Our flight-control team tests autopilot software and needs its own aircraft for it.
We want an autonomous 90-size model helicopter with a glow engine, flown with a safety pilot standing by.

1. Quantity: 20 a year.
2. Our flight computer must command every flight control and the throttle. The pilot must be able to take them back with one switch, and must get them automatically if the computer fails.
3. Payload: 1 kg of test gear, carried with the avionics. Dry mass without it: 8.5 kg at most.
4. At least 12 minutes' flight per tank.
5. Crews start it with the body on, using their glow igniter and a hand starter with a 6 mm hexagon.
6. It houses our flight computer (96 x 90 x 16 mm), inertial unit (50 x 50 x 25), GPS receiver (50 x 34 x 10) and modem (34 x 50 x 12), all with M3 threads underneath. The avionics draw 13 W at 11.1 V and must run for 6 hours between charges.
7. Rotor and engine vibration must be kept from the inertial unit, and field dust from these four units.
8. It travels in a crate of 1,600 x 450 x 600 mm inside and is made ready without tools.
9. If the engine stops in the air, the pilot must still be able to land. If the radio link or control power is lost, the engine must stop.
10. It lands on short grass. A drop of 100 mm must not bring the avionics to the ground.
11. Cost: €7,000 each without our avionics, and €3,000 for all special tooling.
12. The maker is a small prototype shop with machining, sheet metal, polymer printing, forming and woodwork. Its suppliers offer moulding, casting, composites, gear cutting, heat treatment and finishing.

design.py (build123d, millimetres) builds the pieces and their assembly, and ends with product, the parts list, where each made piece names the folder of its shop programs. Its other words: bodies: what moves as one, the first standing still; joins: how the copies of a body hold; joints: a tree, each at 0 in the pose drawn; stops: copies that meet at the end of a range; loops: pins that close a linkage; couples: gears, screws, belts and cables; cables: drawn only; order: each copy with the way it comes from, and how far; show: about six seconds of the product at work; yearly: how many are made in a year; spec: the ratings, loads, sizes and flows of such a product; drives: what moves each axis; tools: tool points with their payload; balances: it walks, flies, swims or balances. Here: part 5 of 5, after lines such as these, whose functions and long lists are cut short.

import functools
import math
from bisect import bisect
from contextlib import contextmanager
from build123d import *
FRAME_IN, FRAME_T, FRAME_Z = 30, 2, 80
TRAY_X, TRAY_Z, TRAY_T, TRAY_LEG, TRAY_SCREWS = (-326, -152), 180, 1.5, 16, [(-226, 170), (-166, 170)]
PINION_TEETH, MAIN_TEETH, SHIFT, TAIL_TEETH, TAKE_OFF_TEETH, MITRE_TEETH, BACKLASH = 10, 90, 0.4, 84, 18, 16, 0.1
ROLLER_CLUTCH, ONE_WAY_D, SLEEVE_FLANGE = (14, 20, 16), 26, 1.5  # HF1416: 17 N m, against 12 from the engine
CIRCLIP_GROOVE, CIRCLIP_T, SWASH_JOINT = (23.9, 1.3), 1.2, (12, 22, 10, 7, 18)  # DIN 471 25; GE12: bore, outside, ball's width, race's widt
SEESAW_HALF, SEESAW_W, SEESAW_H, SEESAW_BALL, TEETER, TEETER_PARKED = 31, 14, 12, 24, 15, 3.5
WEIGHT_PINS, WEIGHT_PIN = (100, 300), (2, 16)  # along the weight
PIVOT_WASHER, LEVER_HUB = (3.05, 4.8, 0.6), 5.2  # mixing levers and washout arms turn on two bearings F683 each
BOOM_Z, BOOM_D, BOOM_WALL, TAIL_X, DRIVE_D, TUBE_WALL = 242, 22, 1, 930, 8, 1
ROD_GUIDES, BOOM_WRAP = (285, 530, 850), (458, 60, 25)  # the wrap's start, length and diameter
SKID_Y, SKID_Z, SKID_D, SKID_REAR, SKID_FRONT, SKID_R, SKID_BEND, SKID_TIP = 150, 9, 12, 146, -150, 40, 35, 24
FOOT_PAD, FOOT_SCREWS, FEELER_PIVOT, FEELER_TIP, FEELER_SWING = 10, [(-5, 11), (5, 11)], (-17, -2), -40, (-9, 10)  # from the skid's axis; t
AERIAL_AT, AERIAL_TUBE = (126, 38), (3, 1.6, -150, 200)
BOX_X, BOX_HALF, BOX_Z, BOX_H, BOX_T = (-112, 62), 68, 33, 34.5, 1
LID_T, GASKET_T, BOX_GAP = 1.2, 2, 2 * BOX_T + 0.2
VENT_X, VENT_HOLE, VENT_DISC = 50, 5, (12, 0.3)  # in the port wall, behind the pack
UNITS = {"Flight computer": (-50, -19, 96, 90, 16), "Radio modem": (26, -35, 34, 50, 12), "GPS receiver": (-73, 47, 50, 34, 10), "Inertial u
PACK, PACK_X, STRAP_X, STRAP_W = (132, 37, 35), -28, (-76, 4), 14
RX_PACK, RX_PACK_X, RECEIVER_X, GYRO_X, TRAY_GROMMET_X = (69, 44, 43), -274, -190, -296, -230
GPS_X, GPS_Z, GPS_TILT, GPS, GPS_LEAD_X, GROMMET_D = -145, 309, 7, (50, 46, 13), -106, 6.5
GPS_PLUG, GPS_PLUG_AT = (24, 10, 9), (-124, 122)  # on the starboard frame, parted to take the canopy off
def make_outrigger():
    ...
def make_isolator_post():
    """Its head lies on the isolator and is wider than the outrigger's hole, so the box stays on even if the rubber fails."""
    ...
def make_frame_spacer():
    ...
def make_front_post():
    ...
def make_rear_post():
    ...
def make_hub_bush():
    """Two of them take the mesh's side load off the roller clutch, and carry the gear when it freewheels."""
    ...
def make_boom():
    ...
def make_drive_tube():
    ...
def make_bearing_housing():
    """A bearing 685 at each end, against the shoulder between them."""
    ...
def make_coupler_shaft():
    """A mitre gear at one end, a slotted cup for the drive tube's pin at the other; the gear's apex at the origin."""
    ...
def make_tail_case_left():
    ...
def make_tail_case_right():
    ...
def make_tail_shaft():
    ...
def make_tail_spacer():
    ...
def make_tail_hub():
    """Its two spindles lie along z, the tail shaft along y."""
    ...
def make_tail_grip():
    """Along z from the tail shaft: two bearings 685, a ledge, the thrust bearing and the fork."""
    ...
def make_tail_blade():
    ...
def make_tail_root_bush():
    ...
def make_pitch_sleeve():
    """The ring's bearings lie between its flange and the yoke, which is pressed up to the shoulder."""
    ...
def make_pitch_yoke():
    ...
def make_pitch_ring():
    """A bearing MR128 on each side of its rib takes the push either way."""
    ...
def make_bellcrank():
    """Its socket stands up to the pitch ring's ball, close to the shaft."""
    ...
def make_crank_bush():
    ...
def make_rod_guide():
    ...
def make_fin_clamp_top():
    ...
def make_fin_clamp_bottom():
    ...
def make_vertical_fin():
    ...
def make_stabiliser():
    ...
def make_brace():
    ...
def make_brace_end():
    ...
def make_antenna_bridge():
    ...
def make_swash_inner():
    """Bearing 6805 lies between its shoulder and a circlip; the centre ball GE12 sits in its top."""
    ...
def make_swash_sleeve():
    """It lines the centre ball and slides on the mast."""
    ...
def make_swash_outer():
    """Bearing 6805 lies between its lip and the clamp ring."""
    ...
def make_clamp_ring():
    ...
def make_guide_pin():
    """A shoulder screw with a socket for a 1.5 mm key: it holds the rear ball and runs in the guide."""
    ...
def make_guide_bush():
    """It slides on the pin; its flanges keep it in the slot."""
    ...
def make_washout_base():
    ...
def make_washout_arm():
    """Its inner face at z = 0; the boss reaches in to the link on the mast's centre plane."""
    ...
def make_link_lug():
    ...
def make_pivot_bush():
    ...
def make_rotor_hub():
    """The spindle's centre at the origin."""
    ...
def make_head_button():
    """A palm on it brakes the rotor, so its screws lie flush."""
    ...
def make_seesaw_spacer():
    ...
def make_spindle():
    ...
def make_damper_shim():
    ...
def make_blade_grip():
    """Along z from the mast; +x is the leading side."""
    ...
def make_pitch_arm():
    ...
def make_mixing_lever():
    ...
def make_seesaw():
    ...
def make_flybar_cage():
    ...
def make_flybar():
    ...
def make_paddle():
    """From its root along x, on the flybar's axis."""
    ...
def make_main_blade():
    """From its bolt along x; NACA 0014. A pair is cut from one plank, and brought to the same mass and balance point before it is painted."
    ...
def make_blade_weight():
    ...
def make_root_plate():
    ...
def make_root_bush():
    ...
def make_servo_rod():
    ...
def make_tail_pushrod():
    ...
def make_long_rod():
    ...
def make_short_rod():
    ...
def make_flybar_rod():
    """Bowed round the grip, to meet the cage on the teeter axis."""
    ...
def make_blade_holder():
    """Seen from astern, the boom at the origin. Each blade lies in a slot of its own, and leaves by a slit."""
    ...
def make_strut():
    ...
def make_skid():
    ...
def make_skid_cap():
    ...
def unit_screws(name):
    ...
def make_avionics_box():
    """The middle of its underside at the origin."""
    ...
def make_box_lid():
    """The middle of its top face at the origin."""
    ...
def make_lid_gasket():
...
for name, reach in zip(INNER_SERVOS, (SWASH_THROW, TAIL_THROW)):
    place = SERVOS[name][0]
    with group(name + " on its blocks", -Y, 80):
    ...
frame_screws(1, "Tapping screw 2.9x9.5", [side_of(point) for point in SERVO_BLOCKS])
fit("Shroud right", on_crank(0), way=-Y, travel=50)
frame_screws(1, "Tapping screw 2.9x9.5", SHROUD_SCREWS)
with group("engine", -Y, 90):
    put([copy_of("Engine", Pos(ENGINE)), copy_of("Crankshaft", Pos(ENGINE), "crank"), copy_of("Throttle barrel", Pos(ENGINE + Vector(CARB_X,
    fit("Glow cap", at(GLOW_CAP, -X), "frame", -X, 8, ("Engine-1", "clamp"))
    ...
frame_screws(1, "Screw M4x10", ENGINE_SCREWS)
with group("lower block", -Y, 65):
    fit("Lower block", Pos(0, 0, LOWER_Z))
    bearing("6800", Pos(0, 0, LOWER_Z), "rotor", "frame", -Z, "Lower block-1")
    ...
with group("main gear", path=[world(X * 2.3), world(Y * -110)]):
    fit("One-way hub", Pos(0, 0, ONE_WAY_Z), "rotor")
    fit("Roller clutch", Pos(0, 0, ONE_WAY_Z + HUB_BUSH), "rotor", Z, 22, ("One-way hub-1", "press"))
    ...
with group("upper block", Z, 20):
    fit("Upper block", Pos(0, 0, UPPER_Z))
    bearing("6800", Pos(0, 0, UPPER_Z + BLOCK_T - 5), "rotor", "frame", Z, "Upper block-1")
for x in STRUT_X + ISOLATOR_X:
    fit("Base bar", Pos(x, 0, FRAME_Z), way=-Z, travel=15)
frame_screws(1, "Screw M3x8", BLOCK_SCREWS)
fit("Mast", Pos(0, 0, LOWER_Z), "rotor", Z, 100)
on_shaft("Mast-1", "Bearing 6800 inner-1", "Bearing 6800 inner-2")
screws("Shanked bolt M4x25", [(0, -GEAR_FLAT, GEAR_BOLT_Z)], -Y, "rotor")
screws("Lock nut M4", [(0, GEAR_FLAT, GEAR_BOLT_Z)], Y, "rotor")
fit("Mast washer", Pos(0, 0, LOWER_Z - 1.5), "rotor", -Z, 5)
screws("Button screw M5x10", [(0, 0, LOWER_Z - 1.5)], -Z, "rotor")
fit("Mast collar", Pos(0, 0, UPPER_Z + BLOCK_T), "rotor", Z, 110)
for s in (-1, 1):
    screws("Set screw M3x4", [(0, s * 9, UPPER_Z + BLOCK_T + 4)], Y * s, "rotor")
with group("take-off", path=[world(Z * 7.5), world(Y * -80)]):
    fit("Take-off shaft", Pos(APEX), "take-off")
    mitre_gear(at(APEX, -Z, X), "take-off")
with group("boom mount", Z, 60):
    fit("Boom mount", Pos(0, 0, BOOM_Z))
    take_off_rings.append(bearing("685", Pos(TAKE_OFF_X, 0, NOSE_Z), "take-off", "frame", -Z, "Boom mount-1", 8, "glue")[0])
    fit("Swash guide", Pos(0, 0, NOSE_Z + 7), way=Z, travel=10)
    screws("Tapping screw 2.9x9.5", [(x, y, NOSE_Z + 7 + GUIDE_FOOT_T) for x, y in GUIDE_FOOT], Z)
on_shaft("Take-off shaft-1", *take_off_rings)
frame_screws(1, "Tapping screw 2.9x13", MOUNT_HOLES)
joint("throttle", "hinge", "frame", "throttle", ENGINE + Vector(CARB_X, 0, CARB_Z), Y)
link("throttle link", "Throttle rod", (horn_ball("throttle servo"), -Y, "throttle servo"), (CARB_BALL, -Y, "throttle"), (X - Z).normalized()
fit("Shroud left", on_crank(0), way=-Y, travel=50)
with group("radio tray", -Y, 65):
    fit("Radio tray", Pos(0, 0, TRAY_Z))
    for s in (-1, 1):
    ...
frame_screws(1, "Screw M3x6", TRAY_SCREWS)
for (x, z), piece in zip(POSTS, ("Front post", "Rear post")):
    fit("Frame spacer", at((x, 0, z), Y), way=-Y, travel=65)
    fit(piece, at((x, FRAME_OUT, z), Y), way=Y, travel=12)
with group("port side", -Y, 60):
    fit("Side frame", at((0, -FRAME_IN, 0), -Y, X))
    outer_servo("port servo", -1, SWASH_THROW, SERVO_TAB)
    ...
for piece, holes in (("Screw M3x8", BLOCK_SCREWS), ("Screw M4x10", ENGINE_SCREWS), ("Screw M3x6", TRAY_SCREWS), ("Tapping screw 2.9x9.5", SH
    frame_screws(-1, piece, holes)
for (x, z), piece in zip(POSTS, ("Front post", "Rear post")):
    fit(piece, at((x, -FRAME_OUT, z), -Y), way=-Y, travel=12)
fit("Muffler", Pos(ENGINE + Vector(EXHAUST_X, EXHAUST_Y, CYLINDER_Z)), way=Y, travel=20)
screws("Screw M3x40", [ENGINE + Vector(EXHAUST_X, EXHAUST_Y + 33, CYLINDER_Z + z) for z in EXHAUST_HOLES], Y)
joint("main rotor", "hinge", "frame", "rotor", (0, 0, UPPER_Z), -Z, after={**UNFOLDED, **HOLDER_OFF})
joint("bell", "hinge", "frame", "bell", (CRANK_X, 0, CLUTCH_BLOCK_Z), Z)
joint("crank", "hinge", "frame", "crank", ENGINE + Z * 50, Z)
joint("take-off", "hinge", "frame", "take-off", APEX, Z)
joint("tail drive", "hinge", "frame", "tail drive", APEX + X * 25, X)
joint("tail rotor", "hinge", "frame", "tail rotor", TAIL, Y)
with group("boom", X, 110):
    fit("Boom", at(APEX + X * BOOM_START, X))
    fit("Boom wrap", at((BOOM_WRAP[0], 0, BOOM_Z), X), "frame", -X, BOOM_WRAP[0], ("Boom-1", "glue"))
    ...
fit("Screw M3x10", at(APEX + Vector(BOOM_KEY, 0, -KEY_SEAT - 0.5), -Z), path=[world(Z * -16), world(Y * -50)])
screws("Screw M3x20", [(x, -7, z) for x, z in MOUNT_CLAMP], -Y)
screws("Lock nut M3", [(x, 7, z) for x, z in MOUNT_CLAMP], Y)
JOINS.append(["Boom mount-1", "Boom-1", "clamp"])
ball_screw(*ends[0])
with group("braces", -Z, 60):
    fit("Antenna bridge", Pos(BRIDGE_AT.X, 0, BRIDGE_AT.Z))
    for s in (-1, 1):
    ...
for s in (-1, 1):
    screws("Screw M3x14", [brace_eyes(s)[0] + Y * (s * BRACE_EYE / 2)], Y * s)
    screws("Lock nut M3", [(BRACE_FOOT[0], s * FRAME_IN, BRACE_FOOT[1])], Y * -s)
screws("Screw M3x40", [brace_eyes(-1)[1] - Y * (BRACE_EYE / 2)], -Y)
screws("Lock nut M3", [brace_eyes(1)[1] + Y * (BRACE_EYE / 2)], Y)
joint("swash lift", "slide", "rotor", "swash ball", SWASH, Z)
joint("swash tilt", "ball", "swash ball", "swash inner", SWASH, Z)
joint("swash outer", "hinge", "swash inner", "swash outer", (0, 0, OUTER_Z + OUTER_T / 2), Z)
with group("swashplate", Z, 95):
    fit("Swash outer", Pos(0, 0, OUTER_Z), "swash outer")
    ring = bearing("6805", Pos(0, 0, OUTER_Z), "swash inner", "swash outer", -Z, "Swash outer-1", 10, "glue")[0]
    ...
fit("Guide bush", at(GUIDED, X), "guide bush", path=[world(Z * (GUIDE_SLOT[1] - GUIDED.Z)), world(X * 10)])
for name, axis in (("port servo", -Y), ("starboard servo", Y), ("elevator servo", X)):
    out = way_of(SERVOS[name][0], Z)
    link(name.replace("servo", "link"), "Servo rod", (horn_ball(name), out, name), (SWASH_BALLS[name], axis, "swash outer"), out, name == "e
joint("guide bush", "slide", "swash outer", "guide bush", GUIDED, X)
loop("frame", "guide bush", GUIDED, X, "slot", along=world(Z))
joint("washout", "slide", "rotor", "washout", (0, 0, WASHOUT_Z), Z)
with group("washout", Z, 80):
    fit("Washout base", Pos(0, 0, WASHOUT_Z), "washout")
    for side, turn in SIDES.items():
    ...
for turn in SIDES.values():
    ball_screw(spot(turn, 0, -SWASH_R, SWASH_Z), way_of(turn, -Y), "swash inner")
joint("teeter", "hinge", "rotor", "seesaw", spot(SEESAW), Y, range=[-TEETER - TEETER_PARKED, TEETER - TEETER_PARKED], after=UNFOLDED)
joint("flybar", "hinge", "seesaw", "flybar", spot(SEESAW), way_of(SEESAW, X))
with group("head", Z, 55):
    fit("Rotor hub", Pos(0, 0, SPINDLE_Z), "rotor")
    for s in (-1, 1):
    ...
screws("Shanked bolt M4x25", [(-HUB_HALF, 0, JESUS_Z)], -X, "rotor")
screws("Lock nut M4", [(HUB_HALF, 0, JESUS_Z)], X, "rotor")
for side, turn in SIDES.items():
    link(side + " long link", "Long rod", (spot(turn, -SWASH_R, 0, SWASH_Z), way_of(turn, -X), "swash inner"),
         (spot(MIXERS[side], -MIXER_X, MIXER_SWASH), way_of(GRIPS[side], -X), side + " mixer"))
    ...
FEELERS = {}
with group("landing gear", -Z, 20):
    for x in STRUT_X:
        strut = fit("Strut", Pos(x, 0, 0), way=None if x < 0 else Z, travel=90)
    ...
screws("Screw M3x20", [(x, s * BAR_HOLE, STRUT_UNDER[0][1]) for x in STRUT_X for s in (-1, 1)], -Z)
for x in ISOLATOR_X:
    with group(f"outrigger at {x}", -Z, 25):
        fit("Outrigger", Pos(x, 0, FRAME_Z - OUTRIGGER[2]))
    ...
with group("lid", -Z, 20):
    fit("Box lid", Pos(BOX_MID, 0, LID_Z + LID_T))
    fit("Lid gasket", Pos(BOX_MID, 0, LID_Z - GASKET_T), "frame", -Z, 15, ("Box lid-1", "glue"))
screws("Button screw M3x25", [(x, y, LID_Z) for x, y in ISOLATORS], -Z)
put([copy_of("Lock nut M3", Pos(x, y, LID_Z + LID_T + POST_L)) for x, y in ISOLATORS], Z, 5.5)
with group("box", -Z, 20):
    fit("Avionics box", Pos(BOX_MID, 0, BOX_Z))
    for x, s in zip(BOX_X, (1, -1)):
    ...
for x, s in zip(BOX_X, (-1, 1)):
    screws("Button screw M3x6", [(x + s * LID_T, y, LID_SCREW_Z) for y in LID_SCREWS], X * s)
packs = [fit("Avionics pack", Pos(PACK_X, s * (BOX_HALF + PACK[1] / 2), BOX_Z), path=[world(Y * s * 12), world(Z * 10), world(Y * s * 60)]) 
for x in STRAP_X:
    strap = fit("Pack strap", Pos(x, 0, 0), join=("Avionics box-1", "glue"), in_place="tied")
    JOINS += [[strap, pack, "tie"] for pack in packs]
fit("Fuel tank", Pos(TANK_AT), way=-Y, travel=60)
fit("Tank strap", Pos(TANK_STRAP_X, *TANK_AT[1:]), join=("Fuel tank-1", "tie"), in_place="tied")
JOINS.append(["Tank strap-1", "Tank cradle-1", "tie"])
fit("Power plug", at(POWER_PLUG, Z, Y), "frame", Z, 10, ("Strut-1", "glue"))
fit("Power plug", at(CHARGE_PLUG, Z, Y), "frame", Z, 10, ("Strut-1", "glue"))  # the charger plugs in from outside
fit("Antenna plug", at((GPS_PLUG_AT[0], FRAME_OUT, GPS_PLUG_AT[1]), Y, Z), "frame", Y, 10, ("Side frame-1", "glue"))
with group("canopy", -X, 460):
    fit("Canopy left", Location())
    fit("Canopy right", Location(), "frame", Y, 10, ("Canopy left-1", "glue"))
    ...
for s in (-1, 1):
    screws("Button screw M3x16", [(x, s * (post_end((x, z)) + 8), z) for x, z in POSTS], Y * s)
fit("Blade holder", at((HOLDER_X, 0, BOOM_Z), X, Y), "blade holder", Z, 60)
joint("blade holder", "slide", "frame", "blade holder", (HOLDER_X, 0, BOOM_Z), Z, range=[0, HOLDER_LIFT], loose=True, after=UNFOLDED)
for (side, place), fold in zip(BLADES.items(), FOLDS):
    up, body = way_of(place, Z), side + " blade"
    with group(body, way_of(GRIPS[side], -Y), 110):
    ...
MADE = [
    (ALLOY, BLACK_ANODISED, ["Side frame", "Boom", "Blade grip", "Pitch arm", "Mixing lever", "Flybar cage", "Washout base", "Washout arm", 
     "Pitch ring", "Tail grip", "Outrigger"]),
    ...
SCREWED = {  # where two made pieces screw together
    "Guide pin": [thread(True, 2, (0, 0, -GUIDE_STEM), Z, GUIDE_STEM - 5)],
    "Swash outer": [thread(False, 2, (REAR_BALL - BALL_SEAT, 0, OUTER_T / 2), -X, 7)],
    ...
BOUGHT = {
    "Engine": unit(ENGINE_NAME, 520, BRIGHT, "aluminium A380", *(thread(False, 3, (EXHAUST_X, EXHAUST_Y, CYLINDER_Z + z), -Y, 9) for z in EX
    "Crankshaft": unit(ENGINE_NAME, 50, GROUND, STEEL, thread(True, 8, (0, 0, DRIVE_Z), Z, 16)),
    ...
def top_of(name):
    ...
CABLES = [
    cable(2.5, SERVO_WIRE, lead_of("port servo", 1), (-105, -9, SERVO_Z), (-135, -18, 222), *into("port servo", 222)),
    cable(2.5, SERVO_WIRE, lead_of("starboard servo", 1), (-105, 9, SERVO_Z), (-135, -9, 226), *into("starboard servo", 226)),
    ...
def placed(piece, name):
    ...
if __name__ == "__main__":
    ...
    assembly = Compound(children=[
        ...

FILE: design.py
        *placed(make_frame_spacer(), "Frame spacer"),  # Frame spacer
        *placed(make_front_post(), "Front post"),  # Front post
        *placed(make_rear_post(), "Rear post"),  # Rear post
        *placed(make_tank_cradle(), "Tank cradle"),  # Tank cradle
        *placed(make_boom(), "Boom"),  # Boom
        *placed(make_rod_guide(), "Rod guide"),  # Rod guide
        *placed(make_bearing_housing(), "Bearing housing"),  # Bearing housing
        *placed(make_coupler_shaft(), "Coupler shaft"),  # Coupler shaft
        *placed(make_drive_tube(), "Drive tube"),  # Drive tube
        *placed(make_tail_shaft(), "Tail shaft"),  # Tail shaft
        *placed(make_tail_spacer(), "Tail spacer"),  # Tail spacer
        *placed(make_tail_case_right(), "Tail case right"),  # Tail case right
        *placed(make_tail_case_left(), "Tail case left"),  # Tail case left
        *placed(make_vertical_fin(), "Vertical fin"),  # Vertical fin
        *placed(make_pitch_sleeve(), "Pitch sleeve"),  # Pitch sleeve
        *placed(make_pitch_ring(), "Pitch ring"),  # Pitch ring
        *placed(make_pitch_yoke(), "Pitch yoke"),  # Pitch yoke
        *placed(make_link_lug(), "Link lug"),  # Link lug
        *placed(make_pivot_bush(), "Pivot bush"),  # Pivot bush
        *placed(make_bellcrank(), "Bellcrank"),  # Bellcrank
        *placed(make_tail_hub(), "Tail hub"),  # Tail hub
        *placed(make_tail_grip(), "Tail grip"),  # Tail grip
        *placed(make_tail_blade(), "Tail blade"),  # Tail blade
        *placed(make_fin_clamp_bottom(), "Fin clamp bottom"),  # Fin clamp bottom
        *placed(make_tail_pushrod(), "Tail pushrod"),  # Tail pushrod
        *placed(make_fin_clamp_top(), "Fin clamp top"),  # Fin clamp top
        *placed(make_stabiliser(), "Stabiliser"),  # Stabiliser
        *placed(make_antenna_bridge(), "Antenna bridge"),  # Antenna bridge
        *placed(make_brace(), "Brace"),  # Brace
        *placed(make_brace_end(), "Brace end"),  # Brace end
        *placed(make_swash_outer(), "Swash outer"),  # Swash outer
        *placed(make_swash_inner(), "Swash inner"),  # Swash inner
        *placed(make_guide_bush(), "Guide bush"),  # Guide bush
        *placed(make_servo_rod(), "Servo rod"),  # Servo rod
        *placed(make_guide_pin(), "Guide pin"),  # Guide pin
        *placed(make_washout_base(), "Washout base"),  # Washout base
        *placed(make_washout_arm(), "Washout arm"),  # Washout arm
        *placed(make_rotor_hub(), "Rotor hub"),  # Rotor hub
        *placed(make_spindle(), "Spindle"),  # Spindle
        *placed(make_damper_shim(), "Damper shim"),  # Damper shim
        *placed(make_blade_grip(), "Blade grip"),  # Blade grip
        *placed(make_pitch_arm(), "Pitch arm"),  # Pitch arm
        *placed(make_mixing_lever(), "Mixing lever"),  # Mixing lever
        *placed(make_seesaw(), "Seesaw"),  # Seesaw
        *placed(make_short_rod(), "Short rod"),  # Short rod
        *placed(make_flybar_cage(), "Flybar cage"),  # Flybar cage
        *placed(make_flybar(), "Flybar"),  # Flybar
        *placed(make_paddle(), "Paddle"),  # Paddle
        *placed(make_head_button(), "Head button"),  # Head button
        *placed(make_long_rod(), "Long rod"),  # Long rod
        *placed(make_flybar_rod(), "Flybar rod"),  # Flybar rod
        *placed(make_strut(), "Strut"),  # Strut
        *placed(make_skid(), "Skid"),  # Skid
        *placed(make_skid_cap(), "Skid cap"),  # Skid cap
        *placed(make_box_lid(), "Box lid"),  # Box lid
        *placed(make_lid_gasket(), "Lid gasket"),  # Lid gasket
        *placed(make_avionics_box(), "Avionics box"),  # Avionics box
        *placed(make_canopy_left(), "Canopy left"),  # Canopy left
        *placed(make_canopy_right(), "Canopy right"),  # Canopy right
        *placed(make_windscreen(), "Windscreen"),  # Windscreen
        *placed(make_antenna_pad(), "Antenna pad"),  # Antenna pad
        *placed(make_blade_holder(), "Blade holder"),  # Blade holder
        *placed(make_main_blade(), "Main blade"),  # Main blade
        *placed(make_blade_weight(), "Blade weight"),  # Blade weight
        *placed(make_root_plate(), "Root plate"),  # Root plate
        *placed(make_root_bush(), "Root bush"),  # Root bush
        *placed(make_hub_bush(), "Hub bush"),  # Hub bush
        *placed(make_crank_bush(), "Crank bush"),  # Crank bush
        *placed(make_tail_root_bush(), "Tail root bush"),  # Tail root bush
        *placed(make_clamp_ring(), "Clamp ring"),  # Clamp ring
        *placed(make_swash_sleeve(), "Swash sleeve"),  # Swash sleeve
        *placed(make_seesaw_spacer(), "Seesaw spacer"),  # Seesaw spacer
        *placed(make_outrigger(), "Outrigger"),  # Outrigger
        *placed(make_isolator_post(), "Isolator post"),  # Isolator post
        *placed(make_servo(), "Servo"),  # Servo
        *placed(make_servo_horn(), "Servo horn"),  # Servo horn
        *placed(make_engine(), "Engine"),  # Engine
        *placed(make_crankshaft(), "Crankshaft"),  # Crankshaft
        *placed(make_throttle_barrel(), "Throttle barrel"),  # Throttle barrel
        *placed(make_nut(8, 13, 4), "Thin nut M8"),  # Thin nut M8
        *placed(make_hall_sensor(), "Hall sensor"),  # Hall sensor
        *placed(make_ring(*ROLLER_CLUTCH), "Roller clutch"),  # Roller clutch
        *placed(make_ring(0, 4, 2), "Magnet"),  # Magnet
        *placed(make_nut(4, 7, 3.2, 1.8), "Lock nut M4"),  # Lock nut M4
        *placed(make_mitre_gear(), "Mitre gear"),  # Mitre gear
        *placed(make_link_end(), "Link end"),  # Link end
        *placed(make_link_ball(), "Link ball"),  # Link ball
        *placed(make_clinch_nut(), "Clinch nut M3"),  # Clinch nut M3
        *placed(make_ring(3, 4.2, 8), "Standoff M3"),  # Standoff M3
        *placed(make_grommet(9, 12, 16, 1.5, TRAY_T, 1.5), "Tray grommet"),  # Tray grommet
        *placed(make_case(46, 30, 15), "Receiver"),  # Receiver
        *placed(make_case(27, 27, 18), "Yaw gyro"),  # Yaw gyro
        *placed(make_case(*RX_PACK), "Servo battery"),  # Servo battery
        *placed(make_battery_strap(), "Battery strap"),  # Battery strap
        *placed(make_switch(), "Switch"),  # Switch
        *placed(make_ring(3, 4, 4, -4), "Insert M3"),  # Insert M3
        *placed(make_muffler(), "Muffler"),  # Muffler
        *placed(make_bearing_sleeve(), "Bearing sleeve"),  # Bearing sleeve
        *placed(make_ring(BOOM_D + 0.1, BOOM_WRAP[2], BOOM_WRAP[1]), "Boom wrap"),  # Boom wrap
        *placed(make_ring(0, 3, 12), "Drive pin"),  # Drive pin
        *placed(make_link_ball(), "Slider ball"),  # Slider ball
        *placed(make_thrust_race(5, 10, 4, False), "Tail thrust race"),  # Tail thrust race
        *placed(make_thrust_race(5, 10, 4, True), "Tail thrust washer"),  # Tail thrust washer
        *placed(make_ring(3.2, 7, 0.5), "Washer M3"),  # Washer M3
        *placed(make_nut(3, 5.5, 2.4, 1.6), "Lock nut M3"),  # Lock nut M3
        *placed(make_rod_antenna(), "Rod antenna"),  # Rod antenna
        *placed(make_nut(6, 10, 3), "Thin nut M6"),  # Thin nut M6
        *placed(make_ball(SWASH_JOINT[4], SWASH_JOINT[0], SWASH_JOINT[2]), "Swash ball"),  # Swash ball
        *placed(make_circlip(), "Circlip"),  # Circlip
        *placed(make_ring(*PIVOT_WASHER), "Pivot washer"),  # Pivot washer
        *placed(make_swash_race(), "Swash race"),  # Swash race
        *placed(make_ring(0, 2, 32), "Washout pin"),  # Washout pin
        *placed(make_damper(), "Damper"),  # Damper
        *placed(make_thrust_race(8, 16, 5, False), "Thrust race"),  # Thrust race
        *placed(make_thrust_race(8, 16, 5, True), "Thrust washer"),  # Thrust washer
        *placed(make_ring(5.3, 10, 1), "Washer M5"),  # Washer M5
        *placed(make_ring(4, 5, 8, -8), "Insert M4"),  # Insert M4
        *placed(make_ring(SKID_D - 0.4, 2 * SKID_Z - 0.4, 9), "Skid stop"),  # Skid stop
        *placed(make_touchdown_switch(), "Touchdown switch"),  # Touchdown switch
        *placed(make_touchdown_lever(), "Touchdown lever"),  # Touchdown lever
        *placed(make_ring(AERIAL_TUBE[1], AERIAL_TUBE[0], AERIAL_TUBE[3] - AERIAL_TUBE[2]), "Aerial tube"),  # Aerial tube
        *placed(make_isolator(), "Isolator"),  # Isolator
        *placed(make_grommet(9, 12, 16, 1.5, FRAME_T, 1.5), "Frame grommet"),  # Frame grommet
        *placed(make_glow_cap(), "Glow cap"),  # Glow cap
        *placed(make_glow_socket(), "Glow socket"),  # Glow socket
        *placed(make_fuel_valve(), "Fuel valve"),  # Fuel valve
        *placed(make_box_socket(), "Box socket"),  # Box socket
        *placed(make_box_socket(), "Antenna socket"),  # Antenna socket
        *placed(make_nut(8, 10, 2.5), "Socket nut"),  # Socket nut
        *placed(make_case(BOX_GAP, BOX_GAP, BOX_H, 0), "Corner seal"),  # Corner seal
        *placed(make_ring(0, *VENT_DISC), "Vent disc"),  # Vent disc
        *placed(make_ring(0, *WEIGHT_PIN), "Weight pin"),  # Weight pin
        *placed(make_blade_filler(), "Blade filler"),  # Blade filler
        *placed(make_sonar(), "Sonar"),  # Sonar
        *placed(make_case(*UNITS["Flight computer"][2:], holes=unit_screws("Flight computer"), stacks=True), "Flight computer"),  # Flight computer
        *placed(make_case(*UNITS["Radio modem"][2:], holes=unit_screws("Radio modem")), "Radio modem"),  # Radio modem
        *placed(make_case(*UNITS["GPS receiver"][2:], holes=unit_screws("GPS receiver")), "GPS receiver"),  # GPS receiver
        *placed(make_case(*UNITS["Inertial unit"][2:], holes=unit_screws("Inertial unit")), "Inertial unit"),  # Inertial unit
        *placed(make_case(*PACK, 3), "Avionics pack"),  # Avionics pack
        *placed(make_pack_strap(), "Pack strap"),  # Pack strap
        *placed(make_tank(), "Fuel tank"),  # Fuel tank
        *placed(make_tank_strap(), "Tank strap"),  # Tank strap
        *placed(make_plug(), "Power plug"),  # Power plug
        *placed(make_case(*GPS_PLUG, 1), "Antenna plug"),  # Antenna plug
        *placed(make_grommet(3.1, GROMMET_D - 0.2, 9.5, 3, 2.6, 2.4), "Canopy grommet"),  # Canopy grommet
        *placed(make_nut(2.5, 5, 2), "Nut M2.5"),  # Nut M2.5
        *placed(make_case(*GPS, 6), "GPS antenna"),  # GPS antenna
        *placed(make_nut(5, 8, 4.7, 1.5), "Lock nut M5"),  # Lock nut M5
        *placed(make_race("6800", False), "Bearing 6800 inner"),  # Bearing 6800 inner
        *placed(make_race("6800", True), "Bearing 6800 outer"),  # Bearing 6800 outer
        *placed(make_race("6805", False), "Bearing 6805 inner"),  # Bearing 6805 inner
        *placed(make_race("6805", True), "Bearing 6805 outer"),  # Bearing 6805 outer
        *placed(make_race("684", False), "Bearing 684 inner"),  # Bearing 684 inner
        *placed(make_race("684", True), "Bearing 684 outer"),  # Bearing 684 outer
        *placed(make_race("685", False), "Bearing 685 inner"),  # Bearing 685 inner
        *placed(make_race("685", True), "Bearing 685 outer"),  # Bearing 685 outer
        *placed(make_race("688", False), "Bearing 688 inner"),  # Bearing 688 inner
        *placed(make_race("688", True), "Bearing 688 outer"),  # Bearing 688 outer
        *placed(make_race("F683", False), "Bearing F683 inner"),  # Bearing F683 inner
        *placed(make_race("F683", True), "Bearing F683 outer"),  # Bearing F683 outer
        *placed(make_race("MR128", False), "Bearing MR128 inner"),  # Bearing MR128 inner
        *placed(make_race("MR128", True), "Bearing MR128 outer"),  # Bearing MR128 outer
        *placed(make_screw("ISO7380", 2.5, 6), "Button screw M2.5x6"),  # Button screw M2.5x6
        *placed(make_screw("ISO10642", 2.5, 8), "Countersunk screw M2.5x8"),  # Countersunk screw M2.5x8
        *placed(make_screw("ISO7380", 3, 10), "Button screw M3x10"),  # Button screw M3x10
        *placed(make_screw("ISO7380", 3, 16), "Button screw M3x16"),  # Button screw M3x16
        *placed(make_screw("ISO7380", 3, 25), "Button screw M3x25"),  # Button screw M3x25
        *placed(make_screw("ISO7380", 3, 6), "Button screw M3x6"),  # Button screw M3x6
        *placed(make_screw("ISO7380", 4, 12), "Button screw M4x12"),  # Button screw M4x12
        *placed(make_screw("ISO7380", 5, 10), "Button screw M5x10"),  # Button screw M5x10
        *placed(make_screw("ISO4762", 2, 10), "Screw M2x10"),  # Screw M2x10
        *placed(make_screw("ISO4762", 2, 12), "Screw M2x12"),  # Screw M2x12
        *placed(make_screw("ISO4762", 2, 5), "Screw M2x5"),  # Screw M2x5
        *placed(make_screw("ISO4762", 3, 10), "Screw M3x10"),  # Screw M3x10
        *placed(make_screw("ISO4762", 3, 12), "Screw M3x12"),  # Screw M3x12
        *placed(make_screw("ISO4762", 3, 14), "Screw M3x14"),  # Screw M3x14
        *placed(make_screw("ISO4762", 3, 16), "Screw M3x16"),  # Screw M3x16
        *placed(make_screw("ISO4762", 3, 20), "Screw M3x20"),  # Screw M3x20
        *placed(make_screw("ISO4762", 3, 40), "Screw M3x40"),  # Screw M3x40
        *placed(make_screw("ISO4762", 3, 6), "Screw M3x6"),  # Screw M3x6
        *placed(make_screw("ISO4762", 3, 8), "Screw M3x8"),  # Screw M3x8
        *placed(make_screw("ISO4762", 4, 10), "Screw M4x10"),  # Screw M4x10
        *placed(make_screw("ISO4762", 4, 12), "Screw M4x12"),  # Screw M4x12
        *placed(make_screw("ISO4762", 3, 20), "Shanked bolt M3x20"),  # Shanked bolt M3x20
        *placed(make_screw("ISO4762", 4, 25), "Shanked bolt M4x25"),  # Shanked bolt M4x25
        *placed(make_screw("ISO4762", 5, 30), "Shanked bolt M5x30"),  # Shanked bolt M5x30
        *placed(make_screw("ISO4026", 3, 4), "Set screw M3x4"),  # Set screw M3x4
        *placed(make_screw("ISO4026", 3, 5), "Set screw M3x5"),  # Set screw M3x5
        *placed(make_screw("ROD", 2.5, 12), "Stud M2.5x12"),  # Stud M2.5x12
        *placed(make_screw("ROD", 2.5, 16), "Stud M2.5x16"),  # Stud M2.5x16
        *placed(make_screw("TAPPING", 2.9, 13), "Tapping screw 2.9x13"),  # Tapping screw 2.9x13
        *placed(make_screw("TAPPING", 2.9, 16), "Tapping screw 2.9x16"),  # Tapping screw 2.9x16
        *placed(make_screw("TAPPING", 2.9, 25), "Tapping screw 2.9x25"),  # Tapping screw 2.9x25
        *placed(make_screw("TAPPING", 2.9, 9.5), "Tapping screw 2.9x9.5"),  # Tapping screw 2.9x9.5
    ])

product = {
    "name": "Autonomous model helicopter",
    "yearly": 20,
    "pieces": {**{name: {"folder": name.lower().replace(" ", "_").replace("-", "_"), "material": material, "finish": finish, **({"threads": SCREWED[name]} if name in SCREWED else {})}
                  for material, finish, names in MADE for name in names}, **BOUGHT},
    "bodies": BODIES,
    "joins": JOINS,
    "joints": JOINTS,
    "loops": LOOPS,
    "stops": [{"joint": "teeter", "at": s * TEETER - TEETER_PARKED, "between": ["Seesaw-1", "Rotor hub-1"]} for s in (-1, 1)]
    + [{"joint": name, "at": end, "between": pair} for name, pair in FEELERS.items() for end in FEELER_SWING],
    "couples": [
        {"follows": "bell", "drive": "main rotor", "ratio": MAIN_TEETH / PINION_TEETH, "between": ["Pinion-1", "Main gear-1"]},
        {"follows": "crank", "drive": "bell", "ratio": 1, "between": ["Clutch-1", "Clutch liner-1"], "friction": True},
        {"follows": "take-off", "drive": "main rotor", "ratio": TAIL_TEETH / TAKE_OFF_TEETH, "between": ["Take-off shaft-1", "Tail drive gear-1"]},
        {"follows": "tail drive", "drive": "take-off", "ratio": 1, "between": ["Mitre gear-2", "Mitre gear-1"]},
        {"follows": "tail rotor", "drive": "tail drive", "ratio": 1, "between": ["Mitre gear-4", "Mitre gear-3"]},
    ],
    "drives": [{"joint": "main rotor", "by": ["Engine-1", "Crankshaft-1"], "rated": 11, "peak": 12, "speed": 9600},
               *({"joint": name, "by": pair, "rated": 0.45, "peak": 0.9, "speed": 400} for name, pair in SERVO_DRIVES.items())],
    "tools": [{"on": "Flight computer-1", "at": world((*UNITS["Flight computer"][:2], top_of("Flight computer"))), "payload_kg": 1}],  # test gear on the computer's four top holes; an estimate
    "balances": True,
    "cables": CABLES,
    "order": ORDER[0],
    "show": [
        {"move": UNFOLDED, "seconds": 1.2},
        {"move": HOLDER_OFF, "seconds": 0.5},
        {"move": {"port servo": 25, "starboard servo": -25, "elevator servo": 25, "throttle servo": 20}, "seconds": 0.7},
        {"move": {"main rotor": 360, "port servo": -20, "starboard servo": -20, "elevator servo": -20, "tail servo": 25}, "seconds": 2, "steady": True},
        {"move": {"main rotor": 720, "port servo": 0, "starboard servo": 0, "elevator servo": 0, "tail servo": -25}, "seconds": 2, "steady": True},
    ],
    "spec": {"grams": 6950, "volts": 11.1, "watts": 13},
}
